Our assembly and drilling cells need a small pneumatic rotary indexing table to carry work from tool to tool.
Today operators turn the fixtures by hand, which is slow and leaves holes out of place.

1. Volume: 300 tables a year. Works cost aim: 900 US dollars each.
2. Platter 180 mm across, eight stations, turning clockwise seen from above.
3. Payload 45 kg on a plate up to 350 mm across, with inertia up to 0.75 kg m². Tools press down with up to 2.8 kN anywhere on the platter.
4. At most 2 s from the end of one operation to the start of the next.
5. At least 35 N m at the platter with 0.5 MPa of air.
6. Stations repeat within 0.05 mm at the platter's rim. The platter stays held if the air fails.
7. It works flat or upright. Upright, the load may be 5 N m out of balance, and the bare table must stand unaided while it is bolted down.
8. Supply: air at 0.5 to 0.7 MPa from one 5/2 valve per table, through two 8 mm tubes. Two 24 V signals, on M8 plugs, tell our controller where the cycle stands.
9. Room, without tubes and leads: 460 mm long, 270 mm deep, 125 mm high. Mass up to 28 kg.
10. Flat mounting: four M8 bolts, 136 mm apart, in rows 89 mm in front of the axis and 119 mm behind it; two 8 mm dowels, 102 mm apart, on the front row.
11. Upright mounting: axis 128.5 mm above the bed; M8 threads 84 mm apart, in rows 18 and 42 mm from the table's underside.
12. Fixtures centre in a recess 36 mm across and 5 mm deep. An 18 mm hole through the middle stays free for our lines.
13. Chips and cutting oil fall on it. It is greased and oiled from outside.
14. Duty is about 2 million steps a year. Wearing pieces should last a year.

---

## What one step has to move

A 45 kg disc of 350 mm has ½ × 45 × 0.175² = 0.69 kg m², so the brief's 0.75 governs. I plan on a cylinder speed of 100 mm/s. At a radius of 62 mm that is 1.61 rad/s, and the load carries ½ × 0.75 × 1.61² = 0.97 J. The hardest tool load is 2.8 kN at the rim: 2,800 × 0.09 = 252 N m of tilt.

## Choices weighed at the brief's limits

| Question | Taken | Rejected | Why it loses |
|---|---|---|---|
| Stroke into rotation | Rack and gear | Link arm of 62 mm | Over 49° its end moves 62 × (1 − cos 24.5°) = 5.6 mm sideways, so the cylinder must swing, or a further link must take this up |
| Locking | The drive stroke wedges its own pawl | Locating pin with its own cylinder | The pin must move in turn with the table, which takes a second valve or sequence valves; the brief gives one valve |
| Cylinder bore | 50 mm | 40 mm | 628 N × 0.062 m × 0.8 − 8.5 = 23 N m, under the 35 asked |
| Platter support | Wide thrust bearing and two radial ones | Radial bearings only | 252 N m over 59 mm puts 4.3 kN on each, and their play grows toward the rim |
| Housing | Sand-cast iron | Milled from solid | A steel block of 224 × 235 × 93 mm weighs 38 kg, and most of it becomes chips |

The cost aim settles the last row and favours a bought cylinder.

## Forty-five degrees from a 55 mm cylinder

A module 2 gear with 62 teeth has a pitch radius of 62 mm, so a step takes 48.7 mm of rack. I use 53 mm of the 55 mm stroke. The other 4.3 mm carries the drive pawl past the next notch, so that it can drop in.

At 0.5 MPa the cylinder gives 982 N, or 61 N m at the gear. With 80% efficiency, and 8.5 N m lost to brake and seal, about 40 N m reaches the platter. At 0.7 MPa the gear sees 1,374 N × 0.062 m = 85 N m, which sizes the notches, pawls and dowels.

The rod must not bend under the tooth load. It holds the rack by a bolt head that floats in a T-slot, and a bronze guide takes the side force.

## One valve, two locks

The gear swings to and fro round a ratchet of eight notches, which is fixed to the spindle. Three pawls share the work:

- The **drive pawl**, on the gear, carries the ratchet forward. At the end its back runs under a fixed stop block, which wedges it into the notch.
- The **holding pawl**, in the housing, stops reverse turning. It is set with 0.01 mm of lash.
- The **locking pawl**, in the housing, stops forward turning once the gear is back. A ramp on the gear presses it shut.

The drive pawl sits between two surfaces 10° apart, so it stays put without air if friction exceeds tan 5° = 0.087. The ramp's dwell slopes 4° and needs 0.07. Greased steel gives about 0.1, so the first margin is thin. Those two surfaces must come to 6° apart, which needs only tan 3° = 0.052; this squeezes the pawl harder, and with it the stop block and the holding pawl, so the strength of all three has to be worked out again. Whether the return stroke, which is weaker than the push, still frees the pawl must be tested.

The return ends on the cylinder's own bumper, so no pawl has to stop it, and both locks hold the same station.

## Keeping a heavy plate behind its pawl

A ratchet only pushes. When the absorber slows the rack, the load would run ahead. Six sprung bronze plugs therefore drag on the platter: 6 × 149 N × 0.12 × 0.0735 m = 8 N m. They stop 0.97 J in 7°, while the absorber's 14 mm lasts 13°. The stop block also has a guard that limits how far the pawl can lift over most of this stretch.

The absorber takes 1,374 N × 14 mm = 19 J plus the load's 1 J. A 25 J type serves.

Upright, 5 N m of unbalance leaves 3 N m of braking. With full inertia as well, the throttles must be closed to 80 mm/s. The load's 0.62 J then takes 12° of the 13°, too close on an assumed friction of 0.12: the drag must be measured and the speed set by it.

## A rim load beside the spindle

A 51120 thrust bearing under the platter has its balls on a 117.5 mm circle. Tool thrust inside that circle goes straight into the housing. A 6009 and a 6007, 59 mm apart, keep the spindle upright.

The spindle nut clamps a spacer that is ground 0.09 mm short. The lower bearing then draws the platter down with an estimated 1.3 to 2.6 kN, still to be tested. The brake springs use 0.9 kN of that, and the rest preloads the thrust bearing, also when the table stands on edge.

## Standing on edge

The two tapped feet reach 52 mm from the underside. The centre of gravity lies at about 50 mm by estimate, so on these alone the table is close to falling on its platter. A plain middle foot reaches 72 mm.

## Pieces, materials and processes

| Pieces | Material | Process | What it asks of the shape |
|---|---|---|---|
| Housing, bottom cover | Cast iron | Sand cast, machined | 1° draft, 2.5 mm stock |
| Platter; spacer | C45 | Turned, ground | Round sections |
| Spindle, swing gear | 42CrMo4 | Turned; gear hobbed | The spindle's diameters step one way |
| Rack | 42CrMo4 | Milled, induction hardened | Straight slots, open at the ends |
| Ratchet | O1 | Turned, notched, hardened, ground | Rounded notch corners |
| Pawls, stop block, ramp | O1 | Milled, hardened, ground | Short flats where they bear |
| Pawl pins | 16MnCr5 | Turned, case hardened | No shoulder where they bend |
| Spring posts | 11SMnPb30 | Turned | Cross pocket |
| Guide; plugs | Phosphor bronze | Milled; turned | Plain faces |
| Bush; washer | Oil-filled sintered bronze; acetal | Turned | Thin rims that lie flat on the gear |
| Springs | Spring steel | Coiled | Closed ends |
| Absorber plate | C45 | Milled, zinc plated | Flat, with a round pilot |
| Rating plate | Aluminium | Laser cut | Flat |

At 300 a year, patterns for two castings pay; dies would not. Cylinder, throttles, switches, absorber, bearings, seals and fasteners are bought.

## Air, signals and grease

Two elbow throttles take the 8 mm tubes. Two reed switches on the cylinder report "locked" and "returned", and their leads end in M8 plugs. No lead crosses the turning joint, and the 18 mm hole stays clear.

A V-ring closes the gap under the platter, and O-rings close the cover, the channel ends and the spindle's head. One nipple feeds the thrust bearing and, through holes in the deck, the pawls. A second feeds the rack guide. An oiler in the centre recess feeds the gear's bush through the spindle.

A fixture covers that oiler, and plain bronze would then run dry. The bush is therefore of sintered bronze, which holds its own oil and is topped up between fixtures. The washer under the gear is of acetal, as it carries little more than the gear's weight. At 0.7 MPa rack and pawl press on the bush with at most 1.5 + 2.6 = 4.1 kN. That is 4,100 / (54 × 14) = 5.4 MPa on average. The pawl pulls 12 mm above the bush's middle, and this tilt of 2.6 kN × 12 mm = 31 N m adds 6 × 31,000 / (54 × 14²) = 18 MPa at the upper end, about 23 MPa in all. Sintered bronze takes about 14 MPa sliding and 50 MPa at rest. The pawl presses so hard only on the push and at the lock, when gear and ratchet turn or stand as one and the bush does not slide.

## Building it from both sides

1. Press pins and posts into the housing; lay in the lower half of the thrust bearing, the brake springs and the plugs.
2. Join platter and spindle, ream their dowel holes together, and press on the bearing's upper washer. Lower the group.
3. From below, fit ratchet, spacer, stop block, guide and the housing's two pawls.
4. Slide in the rack with the cylinder; mesh the gear by its timing dots.
5. Set the holding pawl's lash and the ramp's dwell. Grind the spacer, close the cover, and tighten the nut.
6. Fit absorber, throttles and switches.

The platter's screws enter from below, which keeps its face clean. The price is that cover, gear and ratchet come out before the platter does, and platter and spindle are renewed as a pair.

## Check against the brief

| Need | Verdict |
|---|---|
| 1 Cost | Not costed; the sum against 900 US dollars must be made before release. Two sand castings, bar-cut pieces and a bought cylinder serve it |
| 2 Platter, stations | Met: 180 mm, eight, clockwise |
| 3 Payload, inertia | To be tested; the brake sum covers 0.75 kg m² at 100 mm/s |
| 3 Thrust | To be tested. At the centre, with payload and preload, (2,800 + 440 + 1,700) / 20 = 250 N a ball; off centre one side carries more. At the rim, 88 N m outside the ball circle needs 1.5 kN of hold-down, more than the lowest preload gives. The far balls then go slack, but the platter cannot lift off: the lower bearing's pull rises to 1.5 + 0.9 = 2.4 kN, and a 6007 may take half its static rating along its axis, 0.5 × 10.2 = 5.1 kN. How far the rim dips must be measured |
| 4 Time | To be tested; about 1.2 s of motion, 1.5 s at 80 mm/s |
| 5 Torque | To be tested; about 40 N m |
| 6 Repeat | To be tested; the lash gives 0.01 × 90 / 35 = 0.026 mm |
| 6 Held without air | Missed at the locked end: with its two surfaces 10° apart the drive pawl's margin is too thin, and for 6° the strength of pawl, stop block and holding pawl has to be worked out first. To be tested at the returned end. Missed between the two ends: only the 8 N m brake resists forward turning, so no tool may work during the return. The table's instructions therefore demand an interlock in the controller: tools feed only while "locked" or "returned" is on, and the valve waits until they are clear. That does not hold the platter, so this stays open: the buyer must be asked whether the brake is enough there, or a lock for the whole return must be added. That neither switch comes on before its lock has closed must be checked |
| 7 Upright | To be tested; the brake exceeds the unbalance by 3 N m, barely enough at 80 mm/s with full inertia, and the middle foot reaches about 22 mm past the centre of gravity |
| 8 Supply | Air met: one 5/2 valve, two 8 mm tubes, 0.7 MPa on a 1 MPa cylinder. Two 24 V switches have M8 plugs; their switching points are open, as under 6 |
| 9 Room, mass | Room met: 402 × 237 × 110 mm, of 460 × 270 × 125. Mass about 24 kg by estimate, to be weighed |
| 10–12 Interfaces | Met: M8 bolts 136 mm apart, 89 mm before and 119 mm behind the axis; 8 mm dowels 102 mm apart; axis at 128.5 mm, M8 threads 84 mm apart at 18 and 42 mm; recess 36 × 5 mm, hole 18 mm |
| 13 Dirt, grease | Grease met at the front nipple. The rack guide's points up, and a 350 mm plate leaves 110 − 81.5 = 28.5 mm above it, too little for a usual straight coupler: an angled nipple must replace it. Oil missed while a fixture sits in the recess, as it covers the oiler; the gear's bush and washer then run without it, and their wear must be tested. Fixtures need a hole over the oiler, unless the buyer, still to be asked, can oil between fixtures. Sealing to be tested |
| 14 Life | To be tested |

Two changes named above are not yet in the model: it still has the drive pawl's two surfaces 10° apart, and a straight nipple for the rack guide.

design.py (build123d, millimetres) builds the pieces and their assembly, and ends with product, the parts list, where each made piece names the folder of its shop programs. Its other words: bodies: what moves as one, the first standing still; joins: how the copies of a body hold; joints: a tree, each at 0 in the pose drawn; stops: copies that meet at the end of a range; couples: gears, screws, belts and cables; followers: pushed along until they touch; springs: their two ends; cables: drawn only; order: each copy with the way it comes from, and how far; show: about six seconds of the product at work; carries: the load of its use; yearly: how many are made in a year; spec: the ratings, loads, sizes and flows of such a product; drives: what moves each axis; tools: tool points with their payload; tolerances: datums, sizes and fits that matter, by piece. Part 1 of 3:

FILE: design.py
"""Pneumatic rotary indexing table: 180 mm platter, eight stations, clockwise.

The cylinder pushes a rack, which swings a gear round the spindle. A pawl on the gear carries the
ratchet one notch on and is wedged into it by the stop block; the table is drawn so, locked.
The platter's brake keeps the ratchet on that pawl while the absorber slows the rack. A holding pawl
keeps the ratchet on the way back, and a ramp on the gear then shuts the locking pawl and stays behind it.
"""
from math import asin, atan2, cos, degrees, pi, radians, sin, tan

from build123d import *


UP = (Align.CENTER, Align.CENTER, Align.MIN)
DOWN = (Align.CENTER, Align.CENTER, Align.MAX)


def polar(radius, angle):
    return Vector(radius * cos(radians(angle)), radius * sin(radians(angle)))


def turn(point, angle):
    return Vector(point).rotate(Axis.Z, angle)


# ---- Shop standards ----
DRAFT, STOCK, CAST_R = 1, 2.5, 3  # sand castings: degrees, machining stock, edge and corner radius
LEAD, BLIND_LEAD = 0.5, 0.8  # lead-in chamfers; the larger on what meets out of the fitter's sight
PRESS, RING_FIT = 0.02, 0.01  # interference on a diameter: of a press fit, and of a bearing's ring (k5, M7)
PUSH, SLIP = 0.01, 0.04  # clearance on a diameter: of a ground push fit, and of a running fit
QUENCH_R, POCKET_CORNER = 0.6, 0.5  # inside corners of hardened pieces
PITCH = {4: 0.7, 5: 0.8, 6: 1, 8: 1.25, 10: 1.5}
CAP_SCREW = {5: (8.5, 5, 4), 6: (10, 6, 5)}  # ISO 4762: head diameter, head height, key
COUNTERBORE = {5: (5.5, 9.5, 5.5), 6: (6.6, 11, 6.5)}  # clearance hole, counterbore, its depth
DOWEL_D, DOWEL_L, KNOCK_OUT_D = 6, 16, 4  # ISO 2338 m6
MOUTH_CHAMFER = 0.8  # on the holes that the user meets

# ---- Housing, outside ----
FLANGE_W, FLANGE_T, FLANGE_FRONT, FLANGE_R, FLANGE_EDGE_R = 180, 18, -107, 10, 2
CENTRE_HEIGHT = 128.5  # axis to the feet on which the table stands upright
FOOT_X, FOOT_W, FOOT_H, FOOT_HOLES_Z = 42, 22, 52, (18, 42)
MIDDLE_FOOT_H = 72  # the middle foot reaches past the centre of gravity, so that the upright table does not tip on to its platter
FEET = [(-FOOT_X, FOOT_H), (0, MIDDLE_FOOT_H), (FOOT_X, FOOT_H)]
DRUM_D, DRUM_TOP = 178, 93.5
CHANNEL_LEFT, CHANNEL_RIGHT, CHANNEL_FRONT, CHANNEL_BACK, CHANNEL_TOP = -104, 120, 24, 109, 73
BOLT_X, BOLT_D, SPOT_DEPTH = 68, 10, 1.5  # for M8 bolts
FRONT_BOLT_Y, FRONT_SPOT_D = -89, 18
REAR_BOLT_Y, REAR_SPOT_D = 119, 15
BASE_DOWEL_X, BASE_DOWEL_D = 51, 8
EYE_AT, SPARE_EYE_AT, EYE_ANGLE = (110, 70), (-92, 70), 30  # M8, for an eye bolt to DIN 580
EYE_TAPPED, EYE_DRILLED = 15, 17  # flat-bottomed, to stay clear of the rack way
NIPPLE_Z, NIPPLE_SEAT_Y, NIPPLE_SPOT_D = 80, -86.4, 10  # M6, for a nipple to DIN 71412
NIPPLE_TAPPED, NIPPLE_DRILLED = 8, 20
RACK_NIPPLE_AT, RACK_NIPPLE_SEAT_Z = Vector(30, 94), CHANNEL_TOP - SPOT_DEPTH  # behind the drum, over the rack's guide
LABEL_Z, LABEL_H, LABEL_ANGLE, LABEL_T, LABEL_R = 29, 35, 37, 0.2, 2
RATING_X, RATING_Z, RATING_L, RATING_H, RATING_T = -17.5, 8.5, 64, 14, 0.5
RIVET_D, RIVET_PITCH, RIVET_DEPTH = 2, 57, 6

# ---- Housing, inside
CHAMBER_R, CHAMBER_BACK, CHAMBER_CORNER, DECK_Z = 70, 98, 12, 60
COVER_LAP, COVER_PLAY, SEAT_Z = 13, 0.5, 11
WINDOW_D, WINDOW_SEAL_D, WINDOW_SEAL_DEPTH, WINDOW_CORD = 35, 40, 1.6, 2  # O-ring 35 x 2 round each pilot
WELL_D, WELL_Z, BOSS_D, BOSS_TOP = 136, 73, 88, 84  # the thrust bearing's housing washer lies in the well and is centred by its balls
THRUST_BEARING = (100, 135, 25)  # 51120
UPPER_BEARING, UPPER_Z = (45, 75, 16), 68  # 6009-2RS
UPPER_BORE = UPPER_BEARING[1] + PUSH  # H7: the outer ring floats, so that the thrust bearing alone takes the load
# Grease that has passed the thrust bearing goes on through the deck: to the locking pawl, the holding pawl, the wedge and the drive pawl's pin.
GREASE_D, GREASE_HOLES = 4, [polar(48, angle) for angle in (0, 80, 183, 215)]
# The brake: six plugs of 149 N drag on the platter with 8 N m, greased.
BRAKE_AT = [polar(73.5, 60 * k) for k in range(6)]
BRAKE_BORE, BRAKE_DEPTH, PLUG_D, PLUG_H = 8, 28.5, 7.9, 10
BRAKE_SPRING = dict(wire=1.5, outer=7.5, active_coils=8, free_length=24, fitted_length=19)

# ---- Bottom cover
# It seats metal on metal; its gasket is an O-ring 175 x 2 in a groove that follows the chamber.
COVER_Z, COVER_T = 1, 10
GASKET_CORD, GASKET_LINE, GASKET_GROOVE_W, GASKET_GROOVE_DEPTH = 2, 1.75, 2.5, 1.5
HUB_D, HUB_TOP, NUT_ROOM_D, BEARING_SHOULDER = 78, 27, 66, 3
LOWER_BEARING, LOWER_Z = (35, 62, 14), 10  # 6007-2RS
COVER_BOLT_LINE = 7  # from the chamber's wall
COVER_LINE = CHAMBER_R + COVER_BOLT_LINE
COVER_SCREWS = [polar(COVER_LINE, 240), polar(COVER_LINE, 300), *(Vector(s * COVER_LINE, 15) for s in (1, -1)),
                *(Vector(s * FOOT_X, CHAMBER_BACK + COVER_BOLT_LINE) for s in (1, -1))]
COVER_DOWELS = [polar(COVER_LINE, 335), Vector(-COVER_LINE, 45)]
COVER_SLOT_L, COVER_SLOT_W = 6.4, DOWEL_D + SLIP  # the first dowel places the cover; the second clocks it, in a slot that points at the first
JACK_M, JACK_HOLES = 6, [polar(COVER_LINE, 205), Vector(COVER_LINE, 45)]  # screws in these lift it off its dowels

# ---- Platter and spindle ----
TABLE_Z, PLATTER_D, PLATTER_T = 110, 180, 16
RING_DS, RING_W = (136, 105), 1
HEAD_D, RECESS_D, RECESS_DEPTH, THROUGH_D = 73, 36, 5, 18
OILER_AT, OILER_D, OILER_H = polar(13.5, 155), 6, 6
CENTRE_BORE, HEAD_T, HEAD_ENGAGED, PLATTER_HUB_Z = 45, 14, 7.5, 85
HEAD_SCREWS = [polar(29.5, 45 + 90 * k) for k in range(4)]
# Platter and spindle are screwed together, reamed from below for their dowels, and marked as a pair
HEAD_DOWELS = [polar(30.5, 90 + 180 * k) for k in range(2)]
ABUTMENT_D = 53  # the hub's nose, which meets the upper bearing's inner ring only
# A V-ring VL 160 turns with the platter. Its lip runs on the drum's rim, and lifts to let air and spent grease out
SEAL_SEAT_D, SEAL_H, SEAL_FITTED, SEAL_GROOVE_W = 155, 6.5, 8, 9
SPINDLE_END, RATCHET_SEAT_D, RATCHET_SEAT_END = 0.5, 38, 32
SHAFT_CLIP = (42.5, 1.75, 1.85)  # DIN 471 - 45: groove diameter, thickness, groove width
KEY_W, KEY_H, KEY_L, KEY_Z, KEY_DEPTH = 10, 8, 22, 46, 5  # DIN 6885 A
# The nut, at 100 N m, clamps the lower bearing's inner ring, the spacer and the ratchet against the spindle's shoulder.
# The spacer is ground at fitting, PRELOAD under the gap with all end play taken up. The nut draws the inner ring up by so much,
# and the lower bearing then holds the platter down on the thrust bearing against the brake's springs
SPACER_D, SPACER_BORE, PRELOAD = 43, 35.1, 0.09
LOWER_INNER_Z = LOWER_Z + PRELOAD
NUT_PITCH, NUT_D, NUT_H, TAB_T, TAB_SLOT_W, TAB_SLOT_DEPTH = 1.5, 52, 8, 1.25, 6, 3  # KM7 and MB7
OIL_WAY_D, OIL_CROSS_D, OIL_Z = 5.8, 3, 41.5

# ---- Cylinder, its fittings and the absorber ----
ROD_Y, ROD_Z = 73, 37
BARREL_W, BARREL_L, BORE_D, STROKE, TIE_PITCH, TIE_SINK = 68, 95, 50, 55, 50, 8  # four M6 on the 50 square of the usual 50 bore compact cylinder
BARREL_CHAMFER = 2.5
PORT_FACE, PORT_XS, PORT_D = 40, (-12, -84), 13.2  # G1/4
RAIL_PITCH, SWITCH_XS = 7, (-21, -76)
ROD_D, ROD_OUT, ROD_M, ROD_TAPPED, PISTON_L, FRONT_WALL = 20, 8, 10, 15, 16, 13  # the rod stands 8 out when home and is tapped M10 x 15
BUMPER_D, BUMPER_H = 26, 1  # on the rear cap
# The rod's stud is a hexagon bolt to ISO 4017, whose head floats in a T-slot of the rack, 0.5 to each side.
# Turning the rod on it sets where the return ends on the ramp's dwell, and the nut locks it
STUD_L, STUD_ACROSS, STUD_HEAD_H, ROD_NUT_H = 25, 16, 6.4, 5
T_NECK_W, T_LIP, T_HEAD_W, T_HEAD_L = 11, 5, 17, 6.7
ELBOW_ANGLES = (180, 65)
END_PLATE_T, END_PLATE_Y, END_PLATE_Z = 10, (25, 107), (3, 71)
SPIGOT_D, PILOT_H, END_PILOT_H = WINDOW_D - 0.1, 4, 10  # the pilots of cylinder and absorber plate
END_SCREWS = [(y, ROD_Z + s * 23) for y in (32, 100) for s in (1, -1)]  # M5; the front pair is tapped at both ends
ABSORBER_THREAD, ABSORBER_TIP, ABSORBER_L, KNOB_L, KNURL_L = (20, 1.5), 203, 100, 13, 5
ABSORBER_TRAVEL, BUTTON_L = 14, 8  # of a 15 mm stroke

# ---- Rack and swing gear
MODULE, TEETH, PRESSURE_ANGLE, BACKLASH = 2, 62, 20, 0.08
PITCH_R = MODULE * TEETH / 2
TRAVEL = 53
SPARE_STROKE = STROKE - TRAVEL  # the wedge stops the push, and the cylinder's own bumper the return
SWING = degrees(TRAVEL / PITCH_R)
RACK_START, RACK_L, RACK_W, RACK_H, RACK_GAPS = -36, 130, 26, 22, range(-3, 13)
MARK_D, GEAR_MARK_R, RACK_MARK_Y = 2.5, 56, 67.3  # timing dots on the undersides, which face each other at the lock
GUIDE_L, GUIDE_FRONT, GUIDE_Z, GUIDE_PLAY = 72, 70, 21, 0.05
GUIDE_SCREWS = [Vector(x, 92) for x in (-20, 0, 20)]
GUIDE_GROOVE_Z, GUIDE_GROOVE_R, GUIDE_GROOVE_DEPTH = 44.5, 3, 1  # spreads the grease along the rack's back
GEAR_Z, GEAR_T, BUSH_BORE, BUSH_D, BUSH_L = 28, 18, 54, 60, 18.8
BUSH_PRESS = 0.06
BUSH_FLANGE_D = 71  # off the ratchet, the drive pawl's nose rests on it, within reach of the lead-ins
WASHER_D, WASHER_T = 69, 1  # the bush's flange is as thick, and the gear floats 0.5 between the two
GEAR_TOP = GEAR_Z + GEAR_T

# ---- Ratchet and pawls
# A notch and its pawl are laid out on +Y, where the table moves toward +X.
STATIONS, RATCHET_R, ROOT_R, RATCHET_Z, RATCHET_TOP, RATCHET_HUB_Z = 8, 42, 35, 47.5, 59, 31
STEP = 360 / STATIONS
DRIVE_TURN, HOLD_TURN, LOCK_TURN = 2 * STEP, 0, -2 * STEP  # the notches that the three pawls work in
FACE_WAY, FLANK_WAY, NOTCH_FLOOR = polar(1, 70), polar(1, 145), 3.5
NOTCH_CORNER = 2.1
FACE_FOOT, FLANK_FOOT = Vector(0, ROOT_R), Vector(-NOTCH_FLOOR, ROOT_R)
PAWL_T, PAWL_GAP, NOSE_CLEAR, KNEE, BOSS_R, PAWL_LIFT = 10, 0.2, 0.8, 5.5, 8, 20
PIVOT_R, PIVOT_AT, PIN_D, STEM_L, PIN_L, E_CLIP = 51, 117.5, 10, 11, 13, (8, 16, 1)  # DIN 6799 - 8
PIN_HEAD_D, PIN_HEAD_H, PIN_SINK_D = 12, 1.5, 12.5  # a pin's only shoulder is its head, at the end that carries no load
PIVOT = polar(PIVOT_R, PIVOT_AT)  # square to the foot of the nose's face, so that a pawl needs no lash to drop in
WEDGE_AT, WEDGE_WAY, PAWL_BACK = FACE_FOOT + FACE_WAY * 13.5, polar(1, 135), 53
POST_D, POST_STEM_D, POST_STEM_L, POST_H, POCKET_D, POCKET_DEPTH = 10, 6, 10, 10.4, 6, 3
# A pawl's pocket swings aside and bends the spring, which therefore has many coils and lies deep in its post.
PAWL_SPRING, POST_POCKET_DEPTH = dict(wire=0.6, outer=5.4, active_coils=16, free_length=24, fitted_length=17), 6
SPRING_ANGLE, SPRING_LEVER, SPRING_BEHIND = 55, 8, 6
SPRING_SEAT = turn((-SPRING_BEHIND, SPRING_LEVER), SPRING_ANGLE)  # from the pivot
POST_REACH = PAWL_SPRING["fitted_length"] + POST_D / 2 - POST_POCKET_DEPTH
HOLD_LASH = turn(FACE_WAY, 90) * 0.01  # the stop screw is backed off until the holding pawl just drops in

# The stop block's wedge runs out into a guard that follows the path on which the drive pawl leaves its notch.
# Through the absorber's stroke the pawl can lift no further than that, so the table cannot run past its station.
GUARD_Y, GUARD_R, GUARD_END = 57.2, 19, -19
# It has no dowel: it slides on the chamber's wall, where the stop screw sets and backs it, and two screws clamp it.
BLOCK_T, BLOCK_W, BLOCK_END, BLOCK_HOLE_D = 12, 15, 59, 5.8
BLOCK_X = BLOCK_W / 2 - CHAMBER_R
BLOCK_SCREWS = [Vector(BLOCK_X, y) for y in (26, 48)]
STOP_SCREW_M, STOP_SCREW_L, STOP_SEAT_Y, STOP_SPOT_D, STOP_TAPPED = 8, 50, 105, 18, 13

# The locking pawl is laid out shut, with its tip flat on the flank. Its spring lifts it until its tail rests on the post.
LOCK_AT, LOCK_DIP, LOCK_BEARS, LOCK_HORN = 122, 14.5, (4.5, 11), Vector(-0.5, 43.5)
LOCK_CENTRE, LOCK_TAIL = polar(PIVOT_R, LOCK_AT), LOCK_AT - 90 - LOCK_DIP
LOCK_SEAT = Vector(-9, -4.5)  # from the pivot, along the tail
LOCK_POST = LOCK_SEAT - Vector(POST_REACH, 0)
# The ramp is laid out at the end of the return. Its dwell lies flat on the pawl's back, so shallow that it stays there without air.
DWELL_R, DWELL_AT, DWELL_SLOPE, DWELL_LAP = 52, 102, 4, 2
RAMP_INSIDE, RAMP_OUTSIDE, RAMP_FOOT, RAMP_END, RAMP_NOSE_R = 44, 64, 81, 32, 2
RAMP_DOWELS, RAMP_SCREWS = ([polar(DWELL_R, angle) for angle in angles] for angles in ((76, 38), (65, 49)))
RAMP_TURN = LOCK_TURN - SWING

DRIVE_PIVOT, HOLD_PIVOT, LOCK_PIVOT = turn(PIVOT, DRIVE_TURN), turn(PIVOT + HOLD_LASH, HOLD_TURN), turn(LOCK_CENTRE, LOCK_TURN)
PAWL_POST = PIVOT + SPRING_SEAT - polar(POST_REACH, SPRING_ANGLE)
DRIVE_POST, HOLD_POST = turn(PAWL_POST, DRIVE_TURN), turn(PAWL_POST + HOLD_LASH, HOLD_TURN)
LOCK_POST_AT = LOCK_PIVOT + turn(LOCK_POST, LOCK_TURN + LOCK_AT - 90)
DECK_PINS, DECK_POSTS = (LOCK_PIVOT, HOLD_PIVOT), (LOCK_POST_AT, HOLD_POST)
PAWL_Z, HOLD_Z = GEAR_TOP + PAWL_GAP, DECK_Z - PAWL_GAP - PAWL_T
TIES = [(ROD_Y + a * TIE_PITCH / 2, ROD_Z + b * TIE_PITCH / 2) for a in (1, -1) for b in (1, -1)]
ROD_END = ROD_OUT + TRAVEL  # from the cylinder's face
ROD_SHOULDER = CHANNEL_LEFT + ROD_END
SLOPE = tan(radians(DRAFT))


# ---- Sketch helpers ----
def bevelled(corners):
    """The points of a turned section given as (radius, z) or (radius, z, chamfer)."""
    points = []
    for before, here, after in zip(corners[-1:] + corners[:-1], corners, corners[1:] + corners[:1]):
        at = Vector(here[:2])
        ends = [at + (Vector(o[:2]) - at).normalized() * here[2] for o in (before, after)] if len(here) > 2 else [at]
        points += [(p.X, p.Y) for p in ends]
    return points


def section(corners, plane=Plane.XZ):
    with BuildSketch(plane) as sketch:
        Polygon(*bevelled(corners), align=None)
    return sketch.sketch


def rounded(corners, plane=Plane.XY):
    """A face through (point, corner radius) pairs."""
    with BuildSketch(plane) as sketch:
        Polygon(*[tuple(Vector(p))[:2] for p, _ in corners], align=None)
        for point, radius in corners:
            if radius:
                fillet(sketch.vertices().sort_by_distance(Vector(point))[0], radius)
    return sketch.sketch


def ring(inner, outer, z0, z1):
    return [(inner / 2, z0), (outer / 2, z0), (outer / 2, z1), (inner / 2, z1)]


def turned(corners):
    with BuildPart() as part:
        revolve(section(corners), Axis.Z)
    return part.part


def wrapped(circles):
    """A face wrapped anticlockwise round (centre, radius) circles; a negative radius is a hollow."""
    circles = [(Vector(c), r) for c, r in circles]
    ways = [degrees(atan2((b - a).Y, (b - a).X) + asin((ra - rb) / (b - a).length)) - 90
            for (a, ra), (b, rb) in zip(circles, circles[1:] + circles[:1])]
    with BuildSketch() as sketch:
        with BuildLine():
            for k, (centre, r) in enumerate(circles):
                came, goes = ways[k - 1], ways[k]
                sweep = (goes - came) % 360 - (360 if r < 0 else 0)
                ThreePointArc(*[centre + polar(r, came + sweep * f) for f in (0, 0.5, 1)])
                following, radius = circles[(k + 1) % len(circles)]
                Line(centre + polar(r, goes), following + polar(radius, goes))
        make_face()
    return sketch.sketch


def chamber_outline(grow=0.0, z=0.0):
    """The D of the mechanism's chamber, grown all round."""
    r, back = CHAMBER_R + grow, CHAMBER_BACK + grow
    with BuildSketch(Plane.XY.offset(z)) as sketch:
        with BuildLine():
            FilletPolyline((r, 0), (r, back), (-r, back), (-r, 0), radius=CHAMBER_CORNER + grow)
            ThreePointArc((-r, 0), (0, -r), (r, 0))
        make_face()
    return sketch.sketch


def blind_hole(d, depth, core=None, core_depth=None, point=140):
    """A hole into -Z with its drill point; a tapped one has a deeper core."""
    core, core_depth = core or d, core_depth or depth
    steps = [(d / 2, -depth), (core / 2, -depth)] if core < d else []
    with BuildPart() as hole:
        revolve(section([(0, 0), (d / 2, 0), *steps, (core / 2, -core_depth), (0, -core_depth - core / 2 * tan(radians(90 - point / 2)))]), Axis.Z)
    return hole.part


def tap_depths(d, engaged):
    """How deep the tap and its drill go for a screw that enters so far."""
    return engaged + 2 * PITCH[d], engaged + 4 * PITCH[d]


def tapped_hole(d, engaged):
    tapped, drilled = tap_depths(d, engaged)
    return blind_hole(d, tapped, d - PITCH[d], drilled)


DOWEL_CORE, DOWEL_REAMED, DOWEL_DRILLED = DOWEL_D - 0.2, DOWEL_L / 2 + 1, DOWEL_L / 2 + 2


def dowel_hole():
    return blind_hole(DOWEL_D, DOWEL_REAMED, DOWEL_CORE, DOWEL_DRILLED)


DOWEL_SEAT_REAMED, DOWEL_SEAT_DRILLED = DOWEL_L / 2 + 0.5, DOWEL_L / 2 + 1


def dowel_seat(thickness):
    """A stepped hole into -Z, which keeps the dowel in."""
    with BuildPart() as hole:
        add(blind_hole(DOWEL_D, DOWEL_SEAT_REAMED, DOWEL_CORE, DOWEL_SEAT_DRILLED, point=180))
        Cylinder(KNOCK_OUT_D / 2, thickness, align=DOWN)
    return hole.part


def eased_pocket(d, length):
    """A pocket along +Z whose floor, at z = 0, has a round corner."""
    with BuildPart() as pocket:
        Cylinder(d / 2, length, align=UP)
        fillet(pocket.edges().group_by(Axis.Z)[0], POCKET_CORNER)
    return pocket.part


def led_in_bore(d, length):
    """A bore along +Z with a lead-in at each end."""
    return turned([(0, 0), (d / 2 + LEAD, 0), (d / 2, LEAD), (d / 2, length - LEAD), (d / 2 + LEAD, length), (0, length)])


def countersink(d, size=0):
    """A 90 degree cone into -Z: the chamfer of a hole, or a dot."""
    with BuildPart() as cone:
        Cone(0, d / 2 + size, d / 2 + size, align=DOWN)
    return cone.part


def facing(point, normal):
    return Plane(origin=point, z_dir=normal).location


# ---- Housing and bottom cover ----
# Tapped holes: the face's outward normal, thread, length engaged, mouths.
HOUSING_TAPS = [
    ((0, 0, -1), 5, 9.5, [(p.X, p.Y, SEAT_Z) for p in COVER_SCREWS]),
    ((0, 0, -1), 5, 6, [(p.X, p.Y, DECK_Z) for p in GUIDE_SCREWS]),
    ((0, 0, -1), 5, 7.5, [(p.X, p.Y, DECK_Z) for p in BLOCK_SCREWS]),
    ((-1, 0, 0), 6, 13, [(CHANNEL_LEFT, y, z) for y, z in TIES]),
    ((-1, 0, 0), 5, 9.5, [(CHANNEL_LEFT, y, z) for y, z in END_SCREWS[:2]]),
    ((1, 0, 0), 5, 9.5, [(CHANNEL_RIGHT, y, z) for y, z in END_SCREWS]),
    ((0, 1, 0), 8, 12, [(s * FOOT_X, CENTRE_HEIGHT, z) for s in (1, -1) for z in FOOT_HOLES_Z]),
]
EYE_HOLES = [(*p, CHANNEL_TOP) for p in (EYE_AT, SPARE_EYE_AT)]
# The mouths of the blind dowel holes, reamed from below.
HOUSING_DOWELS = [(p.X, p.Y, SEAT_Z) for p in COVER_DOWELS]
RATING_PLACE = Plane((RATING_X, FLANGE_FRONT + RATING_Z * SLOPE, RATING_Z), x_dir=(1, 0, 0), z_dir=(0, -1, SLOPE)).location
RIVET_PLACES = [RATING_PLACE * Location((s * RIVET_PITCH / 2, 0, 0)) for s in (1, -1)]
WINDOWS = [facing((x, ROD_Y, ROD_Z), (way, 0, 0)) for x, way in ((CHANNEL_LEFT, -1), (CHANNEL_RIGHT, 1))]
NIPPLE_PLACE = facing((0, NIPPLE_SEAT_Y, NIPPLE_Z), (0, -1, 0))
RACK_NIPPLE_PLACE = Location(RACK_NIPPLE_AT + (0, 0, RACK_NIPPLE_SEAT_Z))
STOP_PLACE = facing((BLOCK_X, STOP_SEAT_Y, DECK_Z - BLOCK_T / 2), (0, 1, 0))


def drum_radius(z):
    return DRUM_D / 2 - (z - FLANGE_T) * SLOPE


def housing_casting():
    """The outside of the housing as it leaves the sand, with stock on every face that is machined."""
    back, top = CENTRE_HEIGHT + STOCK, DRUM_TOP + STOCK
    with BuildPart() as flange:
        with BuildSketch(Plane.XY.offset(-STOCK)):
            with Locations((0, (FLANGE_FRONT + back) / 2)):
                RectangleRounded(FLANGE_W + 2 * STOCK * SLOPE, back - FLANGE_FRONT + 2 * STOCK * SLOPE, FLANGE_R)
        extrude(amount=STOCK + FLANGE_T, taper=DRAFT)
        fillet(flange.edges().group_by(Axis.Z)[-1], FLANGE_EDGE_R)
    with BuildPart() as channel:
        extrude(rounded([((CHANNEL_FRONT - (CHANNEL_TOP + STOCK) * SLOPE, -STOCK), 0), ((CHANNEL_BACK + STOCK * SLOPE, -STOCK), 0),
                         ((CHANNEL_BACK - CHANNEL_TOP * SLOPE, CHANNEL_TOP), CAST_R), ((CHANNEL_FRONT, CHANNEL_TOP), CAST_R)],
                        Plane.YZ.offset(CHANNEL_LEFT - STOCK)), amount=CHANNEL_RIGHT - CHANNEL_LEFT + 2 * STOCK, dir=(1, 0, 0))
        draft(channel.faces().filter_by(Axis.X), Plane.XY.offset(CHANNEL_TOP / 2), DRAFT)
    with BuildPart() as feet:
        for x, height in FEET:
            with BuildSketch(Plane.XY.offset(-STOCK)):
                with Locations((x, (CHAMBER_BACK + back + LEAD) / 2)):
                    Rectangle(FOOT_W + (FLANGE_T + 2 * STOCK) * SLOPE, back + LEAD - CHAMBER_BACK)
            extrude(amount=STOCK + height, taper=DRAFT)
            fillet(feet.edges(Select.LAST).group_by(Axis.Z)[-1].filter_by(Axis.Y), CAST_R)
    # the blends on the flange run out before its rounded edge
    cove = lambda wall, side: [((wall - side * CAST_R, FLANGE_T - 1), 0), ((wall + side * (CAST_R + 1), FLANGE_T - 1), 0),
                               ((wall + side * (CAST_R + 1), FLANGE_T - 0.02), 0), ((wall - side * 0.1, FLANGE_T + 0.02), CAST_R),
                               ((wall - side * 0.1, FLANGE_T + CAST_R + 1), 0), ((wall - side * CAST_R, FLANGE_T + CAST_R + 1), 0)]
    with BuildPart() as blends:
        revolve(rounded(cove(drum_radius(FLANGE_T), 1), Plane.YZ), Axis.Z)
        extrude(rounded(cove(CHANNEL_BACK - FLANGE_T * SLOPE, 1), Plane.YZ), amount=FLANGE_W / 2, both=True)
        for x, side in ((middle + t * (FOOT_W / 2 - FLANGE_T / 2 * SLOPE), t) for middle, _ in FEET for t in (1, -1)):
            extrude(rounded(cove(x, side), Plane.XZ.offset(-CHAMBER_BACK)), amount=back - CHAMBER_BACK, dir=(0, 1, 0))
        with BuildSketch(Plane.XY.offset(FLANGE_T - 1)):
            with Locations((0, (FLANGE_FRONT + back) / 2)):
                Rectangle(FLANGE_W - 2 * FLANGE_EDGE_R, back - FLANGE_FRONT - 2 * FLANGE_EDGE_R)
        extrude(amount=2 * CAST_R, taper=30, mode=Mode.INTERSECT)
    with BuildPart() as casting:
        revolve(section([(0, -STOCK), (drum_radius(-STOCK), -STOCK), (drum_radius(top), top), (0, top)], Plane.YZ), Axis.Z)
        add(channel.part)
        fillet(casting.edges(Select.NEW).filter_by(lambda e: e.center().Z > 0), CAST_R)
        add(feet.part)
        fillet(casting.edges(Select.NEW).filter_by(lambda e: e.center().Z > FLANGE_T), CAST_R)
        add(flange.part)
        add(blends.part)
    return casting.part


def make_housing():
    with BuildPart() as housing:
        add(housing_casting())
        # underside, rim, channel ends and feet
        with Locations((CHANNEL_LEFT, CENTRE_HEIGHT, 0)):
            Box(CHANNEL_RIGHT - CHANNEL_LEFT, 2 * CENTRE_HEIGHT, DRUM_TOP, align=(Align.MIN, Align.MAX, Align.MIN), mode=Mode.INTERSECT)
        # cover seat, chamber and rack way
        extrude(chamber_outline(COVER_LAP + COVER_PLAY), amount=SEAT_Z, mode=Mode.SUBTRACT)
        extrude(chamber_outline(), amount=DECK_Z, mode=Mode.SUBTRACT)
        with Locations(facing((CHANNEL_LEFT, ROD_Y, ROD_Z), (1, 0, 0))):
            Cylinder(WINDOW_D / 2, CHANNEL_RIGHT - CHANNEL_LEFT, align=UP, mode=Mode.SUBTRACT)
        with Locations(*WINDOWS):
            add(turned([(0, 0), (WINDOW_SEAL_D / 2, 0), (WINDOW_SEAL_D / 2, -WINDOW_SEAL_DEPTH), (0, -WINDOW_SEAL_DEPTH)]), mode=Mode.SUBTRACT)
        # upper bearing's seat and the thrust bearing's well
        revolve(section([(0, DECK_Z), (UPPER_BORE / 2, DECK_Z), (UPPER_BORE / 2, BOSS_TOP, LEAD), (BOSS_D / 2, BOSS_TOP), (BOSS_D / 2, WELL_Z), (WELL_D / 2, WELL_Z),
                         (WELL_D / 2, DRUM_TOP, LEAD), (WELL_D / 2 + 1, DRUM_TOP), (WELL_D / 2 + 1, TABLE_Z), (0, TABLE_Z)]), Axis.Z, mode=Mode.SUBTRACT)
        # brake pockets
        with Locations(*[p + (0, 0, DRUM_TOP) for p in BRAKE_AT]):
            Cylinder(BRAKE_BORE / 2, BRAKE_DEPTH, align=DOWN, mode=Mode.SUBTRACT)
        # mounting holes
        for y, spot in ((FRONT_BOLT_Y, FRONT_SPOT_D), (REAR_BOLT_Y, REAR_SPOT_D)):
            with Locations(*[(s * BOLT_X, y, FLANGE_T - SPOT_DEPTH) for s in (1, -1)]):
                Cylinder(spot / 2, FLANGE_T, align=UP, mode=Mode.SUBTRACT)
                Cylinder(BOLT_D / 2, FLANGE_T, align=DOWN, mode=Mode.SUBTRACT)
        with Locations(*[(s * BASE_DOWEL_X, FRONT_BOLT_Y, FLANGE_T) for s in (1, -1)]):
            Hole(BASE_DOWEL_D / 2)
            add(countersink(BASE_DOWEL_D, MOUTH_CHAMFER), mode=Mode.SUBTRACT)
        with Locations(*[(s * BOLT_X, FRONT_BOLT_Y, FLANGE_T - SPOT_DEPTH) for s in (1, -1)]):
            add(countersink(BOLT_D, MOUTH_CHAMFER), mode=Mode.SUBTRACT)
        # tapped and reamed holes
        for normal, d, engaged, mouths in HOUSING_TAPS:
            with Locations(*[facing(mouth, normal) for mouth in mouths]):
                add(tapped_hole(d, engaged), mode=Mode.SUBTRACT)
        with Locations(*EYE_HOLES):
            add(blind_hole(8, EYE_TAPPED, 8 - PITCH[8], EYE_DRILLED, point=180), mode=Mode.SUBTRACT)
            add(countersink(8, MOUTH_CHAMFER), mode=Mode.SUBTRACT)
        with Locations(*[facing(mouth, (0, 0, -1)) for mouth in HOUSING_DOWELS]):
            add(dowel_hole(), mode=Mode.SUBTRACT)
        with Locations(STOP_PLACE):
            Cylinder(STOP_SPOT_D / 2, CENTRE_HEIGHT - STOP_SEAT_Y, align=UP, mode=Mode.SUBTRACT)
            Cylinder(STOP_SCREW_M / 2, STOP_TAPPED, align=DOWN, mode=Mode.SUBTRACT)
        # through the deck: pawl pins, spring posts and grease holes
        for places, d in ((DECK_PINS, PIN_D), (DECK_POSTS, POST_STEM_D), (GREASE_HOLES, GREASE_D)):
            with Locations(*[p + (0, 0, DECK_Z) for p in places]):
                Cylinder(d / 2, WELL_Z - DECK_Z, align=UP, mode=Mode.SUBTRACT)
        with Locations(*[p + (0, 0, DECK_Z + STEM_L) for p in DECK_PINS]):
            Cylinder(PIN_SINK_D / 2, WELL_Z - DECK_Z - STEM_L, align=UP, mode=Mode.SUBTRACT)
        # nipples
        with Locations(NIPPLE_PLACE, RACK_NIPPLE_PLACE):
            Cylinder(NIPPLE_SPOT_D / 2, STOCK, align=UP, mode=Mode.SUBTRACT)
            add(blind_hole(6, NIPPLE_TAPPED, 6 - PITCH[6], NIPPLE_DRILLED), mode=Mode.SUBTRACT)
        with Locations(*RIVET_PLACES):
            add(blind_hole(RIVET_D, RIVET_DEPTH, point=118), mode=Mode.SUBTRACT)
    return housing.part


def cover_slot(z=0.0):
    """The second dowel's slot, along the line between the two dowels."""
    first, second = COVER_DOWELS
    with BuildSketch(Plane(second + (0, 0, z), x_dir=first - second, z_dir=(0, 0, 1))) as slot:
        SlotOverall(COVER_SLOT_L, COVER_SLOT_W)
    return slot.sketch


def make_bottom_cover():
    bore, top = (LOWER_BEARING[1] - RING_FIT) / 2, LOWER_Z + LOWER_BEARING[2]
    clear, sink, depth = COUNTERBORE[5]
    with BuildPart() as cover:
        extrude(chamber_outline(COVER_LAP, COVER_Z), amount=COVER_T)
        with Locations((0, 0, COVER_Z + COVER_T)):
            Cylinder(HUB_D / 2, HUB_TOP - COVER_Z - COVER_T, align=UP)
        revolve(section([(0, COVER_Z), (NUT_ROOM_D / 2, COVER_Z), (NUT_ROOM_D / 2, LOWER_Z), (bore, LOWER_Z, LEAD), (bore, top),
                         (bore - BEARING_SHOULDER, top), (bore - BEARING_SHOULDER, HUB_TOP), (0, HUB_TOP)]), Axis.Z, mode=Mode.SUBTRACT)
        with Locations(*[facing(p + (0, 0, COVER_Z), (0, 0, -1)) for p in COVER_SCREWS]):
            CounterBoreHole(clear / 2, sink / 2, depth)
        with Locations(*[p + (0, 0, SEAT_Z) for p in JACK_HOLES]):
            Hole(JACK_M / 2)
        with Locations(COVER_DOWELS[0] + (0, 0, SEAT_Z)):
            CounterSinkHole(DOWEL_D / 2, DOWEL_D / 2 + LEAD, counter_sink_angle=90)
        extrude(cover_slot(COVER_Z), amount=COVER_T, mode=Mode.SUBTRACT)
        chamfer(cover.edges(Select.LAST).group_by(Axis.Z)[-1], LEAD)
        outer, inner = (chamber_outline(GASKET_LINE + s * GASKET_GROOVE_W / 2, SEAT_Z - GASKET_GROOVE_DEPTH) for s in (1, -1))
        extrude(outer - inner, amount=GASKET_GROOVE_DEPTH, mode=Mode.SUBTRACT)
    return cover.part


# ---- Platter and spindle ----
PLATTER_UNDER, THRUST_TOP = -PLATTER_T, WELL_Z + THRUST_BEARING[2] - TABLE_Z
PLATTER_HUB, PILOT_D = PLATTER_HUB_Z - TABLE_Z, THRUST_BEARING[0] + 2 * PRESS
PLATTER_NOSE, SEAL_GROOVE_TOP = UPPER_Z + UPPER_BEARING[2] - TABLE_Z, DRUM_TOP + SEAL_FITTED - TABLE_Z
# The spindle turns under loads that stand still, so both inner rings are tight on it, and so is the ratchet.
NECK_D, WAIST_D, TAIL_D = CENTRE_BORE + RING_FIT, RATCHET_SEAT_D + PRESS, LOWER_BEARING[0] + RING_FIT
PLATTER_SECTION = [
    (CENTRE_BORE / 2, PLATTER_NOSE, LEAD), (ABUTMENT_D / 2, PLATTER_NOSE), (ABUTMENT_D / 2, PLATTER_HUB), (PILOT_D / 2, PLATTER_HUB, 1), (PILOT_D / 2, THRUST_TOP),
    (WELL_D / 2, THRUST_TOP), (WELL_D / 2, PLATTER_UNDER), (PLATTER_D / 2, PLATTER_UNDER, LEAD), (PLATTER_D / 2, 0, 1),
    (HEAD_D / 2, 0, LEAD), (HEAD_D / 2, -HEAD_T), (CENTRE_BORE / 2, -HEAD_T, 1)]


def make_platter():
    """Its face lies at z = 0."""
    clear, sink, depth = COUNTERBORE[6]
    with BuildPart() as platter:
        revolve(section(PLATTER_SECTION), Axis.Z)
        revolve(section(ring(SEAL_SEAT_D, SEAL_SEAT_D + 2 * SEAL_GROOVE_W, PLATTER_UNDER, SEAL_GROOVE_TOP)), Axis.Z, mode=Mode.SUBTRACT)
        for d in RING_DS:
            revolve(section([(d / 2 - RING_W / 2, 0), (d / 2, -RING_W / 2), (d / 2 + RING_W / 2, 0)]), Axis.Z, mode=Mode.SUBTRACT)
        with Locations(*[facing(p + (0, 0, PLATTER_NOSE), (0, 0, -1)) for p in HEAD_SCREWS]):
            CounterBoreHole(clear / 2, sink / 2, depth + PLATTER_HUB - PLATTER_NOSE)
        with Locations(*[facing(p + (0, 0, PLATTER_HUB), (0, 0, -1)) for p in HEAD_DOWELS]):
            CounterSinkHole(DOWEL_D / 2, DOWEL_D / 2 + LEAD, counter_sink_angle=90)
    return platter.part


HEAD_Z, SHAFT_CLIP_Z = TABLE_Z - HEAD_T, UPPER_Z - SHAFT_CLIP[2]
RELIEF_D, RELIEF_Z, RELIEF_W = 32.6, 8, 3  # the thread's run-out
THREAD_D = LOWER_BEARING[0] - PUSH  # the lower bearing slips over it
HEAD_CORD, HEAD_GROOVE_D, HEAD_GROOVE_Z, HEAD_GROOVE_W = 2, 69.8, HEAD_Z + 4, 2.7  # O-ring 69 x 2
SPINDLE_SECTION = [
    (THROUGH_D / 2, SPINDLE_END), (THREAD_D / 2, SPINDLE_END, 1), (THREAD_D / 2, RELIEF_Z), (TAIL_D / 2, RELIEF_Z + RELIEF_W), (TAIL_D / 2, RATCHET_SEAT_END),
    (WAIST_D / 2, RATCHET_SEAT_END, LEAD), (WAIST_D / 2, RATCHET_TOP), (NECK_D / 2, RATCHET_TOP, LEAD),
    (NECK_D / 2, HEAD_Z), ((HEAD_D - 0.2) / 2, HEAD_Z, 1), ((HEAD_D - 0.2) / 2, TABLE_Z, 0.3), (RECESS_D / 2, TABLE_Z, LEAD),
    (RECESS_D / 2, TABLE_Z - RECESS_DEPTH), (THROUGH_D / 2, TABLE_Z - RECESS_DEPTH, LEAD)]
OIL_WAY = OILER_AT.normalized()
OIL_DEPTH = TABLE_Z - RECESS_DEPTH - OIL_Z + OIL_CROSS_D / 2


def make_spindle():
    """Keyway and tab slot face +X."""
    with BuildPart() as spindle:
        revolve(section(SPINDLE_SECTION), Axis.Z)
        revolve(section(ring(RELIEF_D, HEAD_D, RELIEF_Z, RELIEF_Z + RELIEF_W)), Axis.Z, mode=Mode.SUBTRACT)
        revolve(section(ring(SHAFT_CLIP[0], HEAD_D, SHAFT_CLIP_Z, UPPER_Z)), Axis.Z, mode=Mode.SUBTRACT)
        revolve(section(ring(HEAD_GROOVE_D, HEAD_D, HEAD_GROOVE_Z, HEAD_GROOVE_Z + HEAD_GROOVE_W)), Axis.Z, mode=Mode.SUBTRACT)
        with BuildSketch(Plane.YZ.offset(RATCHET_SEAT_D / 2 - KEY_DEPTH)):
            with Locations((0, KEY_Z)):
                SlotOverall(KEY_L, KEY_W - PRESS, rotation=90)
        extrude(amount=KEY_H, mode=Mode.SUBTRACT)
        with BuildSketch(Plane.YZ.offset(LOWER_BEARING[0] / 2 - TAB_SLOT_DEPTH)):
            SlotCenterToCenter(2 * LOWER_Z, TAB_SLOT_W, rotation=90)
        extrude(amount=KEY_H, mode=Mode.SUBTRACT)
        with Locations(*[facing(p + (0, 0, HEAD_Z), (0, 0, -1)) for p in HEAD_SCREWS]):
            add(tapped_hole(6, HEAD_ENGAGED), mode=Mode.SUBTRACT)
        with Locations(*[facing(p + (0, 0, HEAD_Z), (0, 0, -1)) for p in HEAD_DOWELS]):
            add(blind_hole(DOWEL_D, DOWEL_DRILLED, point=118), mode=Mode.SUBTRACT)
        # oil way from the oiler to the gear's bush
        with Locations(OILER_AT + (0, 0, TABLE_Z - RECESS_DEPTH)):
            add(blind_hole(OILER_D, OILER_H + 1, OIL_WAY_D, OIL_DEPTH), mode=Mode.SUBTRACT)
        with Locations(facing(OILER_AT + (0, 0, OIL_Z), OIL_WAY)):
            Cylinder(OIL_CROSS_D / 2, RATCHET_SEAT_D / 2, align=UP, mode=Mode.SUBTRACT)
    return spindle.part


SPACER_Z = LOWER_INNER_Z + LOWER_BEARING[2]
SPACER_L = RATCHET_HUB_Z - SPACER_Z
SPACER_SECTION = [(SPACER_BORE / 2, 0, LEAD), (SPACER_D / 2, 0), (SPACER_D / 2, SPACER_L), (SPACER_BORE / 2, SPACER_L, LEAD)]


def make_spacer():
    with BuildPart() as spacer:
        revolve(section(SPACER_SECTION), Axis.Z)
    return spacer.part


def make_brake_plug():
    with BuildPart() as plug:
        revolve(section(PLUG_SECTION), Axis.Z)
    return plug.part


PLUG_SECTION = [(0, 0), (PLUG_D / 2, 0), (PLUG_D / 2, PLUG_H, LEAD), (0, PLUG_H)]

# ---- Ratchet, swing gear and rack
RATCHET_T, RATCHET_L = RATCHET_TOP - RATCHET_Z, RATCHET_TOP - RATCHET_HUB_Z
JOURNAL_D = BUSH_BORE - BUSH_PRESS - SLIP  # the thin bush closes by its interference
KEYWAY_TO = RATCHET_SEAT_D / 2 + KEY_H - KEY_DEPTH + 0.3


def notch_outline():
    return rounded([(FACE_FOOT + FACE_WAY * 16, 0), (FLANK_FOOT + FLANK_WAY * 20, 0), (FLANK_FOOT, NOTCH_CORNER), (FACE_FOOT, NOTCH_CORNER)])


def ratchet_outline():
    with BuildSketch() as outline:
        Circle(RATCHET_R)
        with PolarLocations(0, STATIONS):
            add(notch_outline(), mode=Mode.SUBTRACT)
    return outline.sketch


def make_ratchet():
    """Its upper face lies at z = 0."""
    with BuildPart() as ratchet:
        extrude(ratchet_outline(), amount=RATCHET_T, dir=(0, 0, -1))
        chamfer(ratchet.edges().group_by(Axis.Z)[0], BLIND_LEAD)
        revolve(section([(0, -RATCHET_L), (JOURNAL_D / 2, -RATCHET_L, 1), (JOURNAL_D / 2, -RATCHET_T), (0, -RATCHET_T)]), Axis.Z)
        fillet(ratchet.edges().filter_by(GeomType.CIRCLE).sort_by_distance((JOURNAL_D / 2, 0, -RATCHET_T))[0], QUENCH_R)
        with Locations((0, 0, -RATCHET_L)):
            add(led_in_bore(RATCHET_SEAT_D, RATCHET_L), mode=Mode.SUBTRACT)
        with BuildSketch():
            RectangleRounded(KEYWAY_TO, KEY_W, QUENCH_R, align=(Align.MIN, Align.CENTER))
        extrude(amount=-RATCHET_L, mode=Mode.SUBTRACT)
        with Locations(facing((0, 0, OIL_Z - RATCHET_TOP), OIL_WAY)):
            Cylinder(OIL_CROSS_D / 2, BUSH_BORE, align=UP, mode=Mode.SUBTRACT)
    return ratchet.part


def gear_outline():
    """Involute teeth; one of them points along +X."""
    base = PITCH_R * cos(radians(PRESSURE_ANGLE))
    involute = lambda r: (r * r - base * base) ** 0.5 / base - pi / 2 + asin(base / r)
    half = lambda r: degrees((pi * MODULE / 2 - BACKLASH) / (2 * PITCH_R) + involute(PITCH_R) - involute(r))
    radii = (PITCH_R - 1.25 * MODULE, PITCH_R, PITCH_R + MODULE)
    with BuildSketch() as outline:
        with BuildLine():
            for at in (360 * k / TEETH for k in range(TEETH)):
                ThreePointArc(*[polar(r, at - half(r)) for r in radii])
                ThreePointArc(*[polar(radii[2], at + s * half(radii[2])) for s in (-1, 0, 1)])
                ThreePointArc(*[polar(r, at + half(r)) for r in radii[::-1]])
                ThreePointArc(*[polar(radii[0], at + 180 / TEETH + s * (180 / TEETH - half(radii[0]))) for s in (-1, 0, 1)])
        make_face()
    return outline.sketch


GEAR_TURN = 90  # a tooth points at the rack
TIP_R, TOOTH_LEAD = PITCH_R + MODULE, 1.5  # the teeth of gear and rack are chamfered at the ends that meet first
GEAR_SECTION = [(BUSH_D / 2, 0, LEAD), (TIP_R, 0), (TIP_R, GEAR_T, TOOTH_LEAD), (BUSH_D / 2, GEAR_T, LEAD)]
# The places of its holes, in its own frame.
GEAR_PIN, GEAR_POST = turn(DRIVE_PIVOT, -GEAR_TURN), turn(DRIVE_POST, -GEAR_TURN)
GEAR_DOWELS, GEAR_TAPS = ([turn(p, RAMP_TURN - GEAR_TURN) for p in places] for places in (RAMP_DOWELS, RAMP_SCREWS))
RAMP_ENGAGED = 7.5


def make_swing_gear():
    with BuildPart() as gear:
        extrude(gear_outline(), amount=GEAR_T)
        revolve(section([(TIP_R - TOOTH_LEAD, GEAR_T), (TIP_R + 1, GEAR_T - TOOTH_LEAD - 1), (TIP_R + 1, GEAR_T)]), Axis.Z, mode=Mode.SUBTRACT)
        add(led_in_bore(BUSH_D, GEAR_T), mode=Mode.SUBTRACT)
        with Locations(facing(GEAR_PIN, (0, 0, -1))):
            CounterBoreHole(PIN_D / 2, PIN_SINK_D / 2, GEAR_T - STEM_L)
        with Locations(GEAR_POST):
            Hole(POST_STEM_D / 2)
        for places, hole in ((GEAR_DOWELS, dowel_hole()), (GEAR_TAPS, tapped_hole(5, RAMP_ENGAGED))):
            with Locations(*[p + (0, 0, GEAR_T) for p in places]):
                add(hole, mode=Mode.SUBTRACT)
        with Locations(facing((GEAR_MARK_R, 0, 0), (0, 0, -1))):
            add(countersink(MARK_D), mode=Mode.SUBTRACT)
    return gear.part


BUSH_FIT_D = BUSH_D + BUSH_PRESS
BUSH_SECTION = [(BUSH_BORE / 2, -BUSH_L, LEAD), (BUSH_FIT_D / 2, -BUSH_L, 0.3), (BUSH_FIT_D / 2, 0), (BUSH_FLANGE_D / 2, 0),
                (BUSH_FLANGE_D / 2, WASHER_T), (BUSH_BORE / 2, WASHER_T, BLIND_LEAD)]
WASHER_BORE = BUSH_D + 0.4


def make_gear_bush():
    """Its flange lies on z = 0."""
    with BuildPart() as bush:
        revolve(section(BUSH_SECTION), Axis.Z)
    return bush.part


def make_thrust_washer():
    with BuildPart() as washer:
        with BuildSketch():
            Circle(WASHER_D / 2)
            Circle(WASHER_BORE / 2, mode=Mode.SUBTRACT)
        extrude(amount=WASHER_T)
    return washer.part


RACK_PITCH_Y = PITCH_R - ROD_Y
RACK_GAP_XS = [k * pi * MODULE - RACK_START for k in RACK_GAPS]
RACK_MARK = (-RACK_START, RACK_MARK_Y - ROD_Y, -RACK_H / 2)


def make_rack():
    """Along +X from its slotted end, on the rod's axis, with its teeth toward -Y."""
    half = lambda rise: pi * MODULE / 4 + BACKLASH / 2 - rise * tan(radians(PRESSURE_ANGLE))
    with BuildPart() as rack:
        Box(RACK_L, RACK_W, RACK_H, align=(Align.MIN, Align.CENTER, Align.CENTER))
        chamfer(rack.edges().group_by(Axis.Y)[0].sort_by(Axis.Z)[0], TOOTH_LEAD)
        with BuildSketch():
            with Locations(*[(x, RACK_PITCH_Y) for x in RACK_GAP_XS]):
                Polygon(*[(s * half(rise), rise) for s, rise in ((-1, -MODULE), (1, -MODULE), (1, 1.25 * MODULE), (-1, 1.25 * MODULE))], align=None)
        extrude(amount=RACK_H, both=True, mode=Mode.SUBTRACT)
        with BuildSketch():
            Rectangle(T_LIP + 1, T_NECK_W, align=(Align.MIN, Align.CENTER))
            with Locations((T_LIP, 0)):
                Rectangle(T_HEAD_L, T_HEAD_W, align=(Align.MIN, Align.CENTER))
        extrude(amount=RACK_H, both=True, mode=Mode.SUBTRACT)
        with Locations(facing(RACK_MARK, (0, 0, -1))):
            add(countersink(MARK_D), mode=Mode.SUBTRACT)
    return rack.part


GUIDE_SLOT_Y = ROD_Y + RACK_W / 2 + GUIDE_PLAY - CHAMBER_BACK

# Grease comes down from the nipple, and runs along the slot's roof to the rack's back and on to its teeth.
GUIDE_INLET, GUIDE_OUTLET = RACK_NIPPLE_AT - (0, CHAMBER_BACK), Vector(RACK_NIPPLE_AT.X, GUIDE_FRONT - CHAMBER_BACK, ROD_Z + RACK_H / 2 - DECK_Z)
GUIDE_GROOVE_END = Vector(RACK_NIPPLE_AT.X, GUIDE_SLOT_Y + GUIDE_GROOVE_DEPTH - GUIDE_GROOVE_R, GUIDE_GROOVE_Z - DECK_Z)


def make_rack_guide():
    """Its back lies at y = 0, on the chamber's wall, and its top at z = 0, on the deck."""
    with BuildPart() as guide:
        Box(GUIDE_L, CHAMBER_BACK - GUIDE_FRONT, DECK_Z - GUIDE_Z, align=(Align.CENTER, Align.MAX, Align.MAX))
        with Locations((0, GUIDE_SLOT_Y, ROD_Z - DECK_Z)):
            Box(GUIDE_L, RACK_W, RACK_H + 2 * GUIDE_PLAY, align=(Align.CENTER, Align.MAX, Align.CENTER), mode=Mode.SUBTRACT)
        with Locations(*[p - (0, CHAMBER_BACK) for p in GUIDE_SCREWS]):
            Hole(COUNTERBORE[5][0] / 2)
        with Locations(GUIDE_INLET):
            add(blind_hole(GREASE_D, GREASE_D - GUIDE_OUTLET.Z), mode=Mode.SUBTRACT)
        with Locations(facing(GUIDE_OUTLET, (0, -1, 0))):
            add(blind_hole(GREASE_D - 1, GUIDE_INLET.Y - GUIDE_OUTLET.Y), mode=Mode.SUBTRACT)
        with BuildSketch(Plane.XY.offset(GUIDE_GROOVE_END.Z)):
            with Locations((0, GUIDE_GROOVE_END.Y)):
                SlotCenterToCenter(2 * GUIDE_GROOVE_END.X, 2 * GUIDE_GROOVE_R)
                Rectangle(GUIDE_L, GUIDE_GROOVE_R, align=(Align.CENTER, Align.MIN), mode=Mode.INTERSECT)
        revolve(axis=Axis(GUIDE_GROOVE_END, (1, 0, 0)), mode=Mode.SUBTRACT)
    return guide.part


# ---- Pawls, stop block and ramp
NOSE_HEEL, NOSE_TOE = (foot + way * (NOSE_CLEAR / way.Y) for foot, way in ((FLANK_FOOT, FLANK_WAY), (FACE_FOOT, FACE_WAY)))
NOSE_KNEE = FLANK_FOOT + FLANK_WAY * KNEE
WEDGE_TOP, GUARD_CORNER = (WEDGE_AT + WEDGE_WAY * ((y - WEDGE_AT.Y) / WEDGE_WAY.Y) for y in (PAWL_BACK, GUARD_Y))


def pawl_outline():
    """The drive and holding pawl, about its pivot."""
    tail = lambda along, across: PIVOT + turn((along, across), SPRING_ANGLE)
    mouth, ear = -SPRING_BEHIND - POCKET_DEPTH, SPRING_LEVER + POST_D / 2
    corners = [(NOSE_HEEL, 2), (NOSE_TOE, 2), (WEDGE_AT, 1.5), (WEDGE_TOP, 6), (tail(1.5, ear), 3),
               (tail(mouth, ear), 1.5), (tail(mouth, -4), 6), (NOSE_KNEE + polar(5, 125), 3.2), (NOSE_KNEE, 3)]
    return rounded([(p - PIVOT, r) for p, r in corners])


def flank(along, off=0):
    """A point up the notch's flank, and so far off it into the notch."""
    return FLANK_FOOT + FLANK_WAY * along + turn(FLANK_WAY, -90) * off


def dwell(along, off=0):
    """A point of the flat on which the ramp meets the locking pawl: along it the way the gear returns, and off it outward."""
    return polar(DWELL_R, DWELL_AT) + turn((off, along), DWELL_AT - DWELL_SLOPE)


LOCK_FLAT = (-DWELL_LAP / 2, 2 * DWELL_LAP)


def lock_pawl_outline():
    """The locking pawl about its pivot: tip, horn that leads the ramp in, flat back, and a tail that rests on the spring post."""
    mouth, rest = LOCK_SEAT.X - POCKET_DEPTH, LOCK_POST.Y + POST_D / 2
    tail = lambda along, across: LOCK_CENTRE + turn((along, across), LOCK_TAIL)
    circles = [(flank(LOCK_BEARS[0], 2), 2), (LOCK_HORN, 2), (dwell(LOCK_FLAT[0], -4), 4), (dwell(LOCK_FLAT[1], 4), -4), (LOCK_CENTRE, BOSS_R),
               (tail(LOCK_POST.X - 1, rest + 2), 2), (tail(mouth - 2.2, rest - 2.2), -2.2), (tail(mouth + 1, -7.8), 1), (LOCK_CENTRE, BOSS_R),
               (flank(LOCK_BEARS[1], -4), -4)]
    return wrapped([(centre - LOCK_CENTRE, r) for centre, r in circles])


def pawl(outline, seat, pocket_angle, lead=0):
    with BuildPart() as part:
        extrude(outline, amount=PAWL_T, dir=(0, 0, 1))
        if lead:
            chamfer(part.edges().group_by(Axis.Z)[-1], lead)
        add(led_in_bore(PIN_D, PAWL_T), mode=Mode.SUBTRACT)
        with Locations(facing(seat + (0, 0, PAWL_T / 2), polar(1, pocket_angle))):
            add(eased_pocket(POCKET_D, POST_REACH), mode=Mode.SUBTRACT)
    return part.part


def make_pawl():
    return pawl(pawl_outline(), SPRING_SEAT, SPRING_ANGLE + 180, BLIND_LEAD)


def make_locking_pawl():
    return pawl(lock_pawl_outline(), turn(LOCK_SEAT, LOCK_TAIL), LOCK_TAIL + 180)


PIN_GROOVE_Z, PIN_FOOT = PAWL_T + 2 * PAWL_GAP, -STEM_L - PIN_HEAD_H
STEM_FIT_D, PIN_FIT_D, POST_FIT_D = PIN_D + PRESS, PIN_D - SLIP, POST_STEM_D + 0.8 * PRESS
PIN_SECTION = [(0, PIN_FOOT), (PIN_HEAD_D / 2, PIN_FOOT, 0.3), (PIN_HEAD_D / 2, -STEM_L), (STEM_FIT_D / 2, -STEM_L), (STEM_FIT_D / 2, -LEAD),
               (PIN_FIT_D / 2, 0), (PIN_FIT_D / 2, PIN_L, LEAD), (0, PIN_L)]
POST_SECTION = [(0, -POST_STEM_L), (POST_FIT_D / 2, -POST_STEM_L, LEAD), (POST_FIT_D / 2, 0), (POST_D / 2, 0), (POST_D / 2, POST_H, LEAD), (0, POST_H)]


def make_pawl_pin():
    """It is pressed in from behind, up to its head; its journal stands on z = 0."""
    with BuildPart() as pin:
        revolve(section(PIN_SECTION), Axis.Z)
        revolve(section(ring(E_CLIP[0], 2 * PIN_D, PIN_GROOVE_Z, PIN_GROOVE_Z + E_CLIP[2] + 0.05)), Axis.Z, mode=Mode.SUBTRACT)
    return pin.part


def make_spring_post():
    """Its pocket opens toward +X."""
    with BuildPart() as post:
        revolve(section(POST_SECTION), Axis.Z)
        with Locations(facing((POST_D / 2 - POST_POCKET_DEPTH, 0, POST_H / 2), (1, 0, 0))):
            Cylinder(POCKET_D / 2, POST_D, align=UP, mode=Mode.SUBTRACT)
    return post.part


WEDGE_TOE = WEDGE_AT - WEDGE_WAY * 1.5


def stop_outline():
    """About the table's axis: its back on the chamber's wall, then guard and wedge."""
    wall, front = -CHAMBER_R, BLOCK_W - CHAMBER_R
    guard, corner, toe = (turn(p, DRIVE_TURN) for p in ((GUARD_END, GUARD_Y), GUARD_CORNER, WEDGE_TOE))
    return rounded([((wall, 0), 5), ((wall + 5, guard.Y), 2), (guard, 2), (corner, GUARD_R), (toe, 1.5), (toe + (0, 7), 3),
                    ((front, BLOCK_SCREWS[0].Y), 8.5), ((front, BLOCK_END), 2), ((wall, BLOCK_END), 2)])


RAMP_FLAT = (-12, DWELL_LAP / 2 + RAMP_NOSE_R)
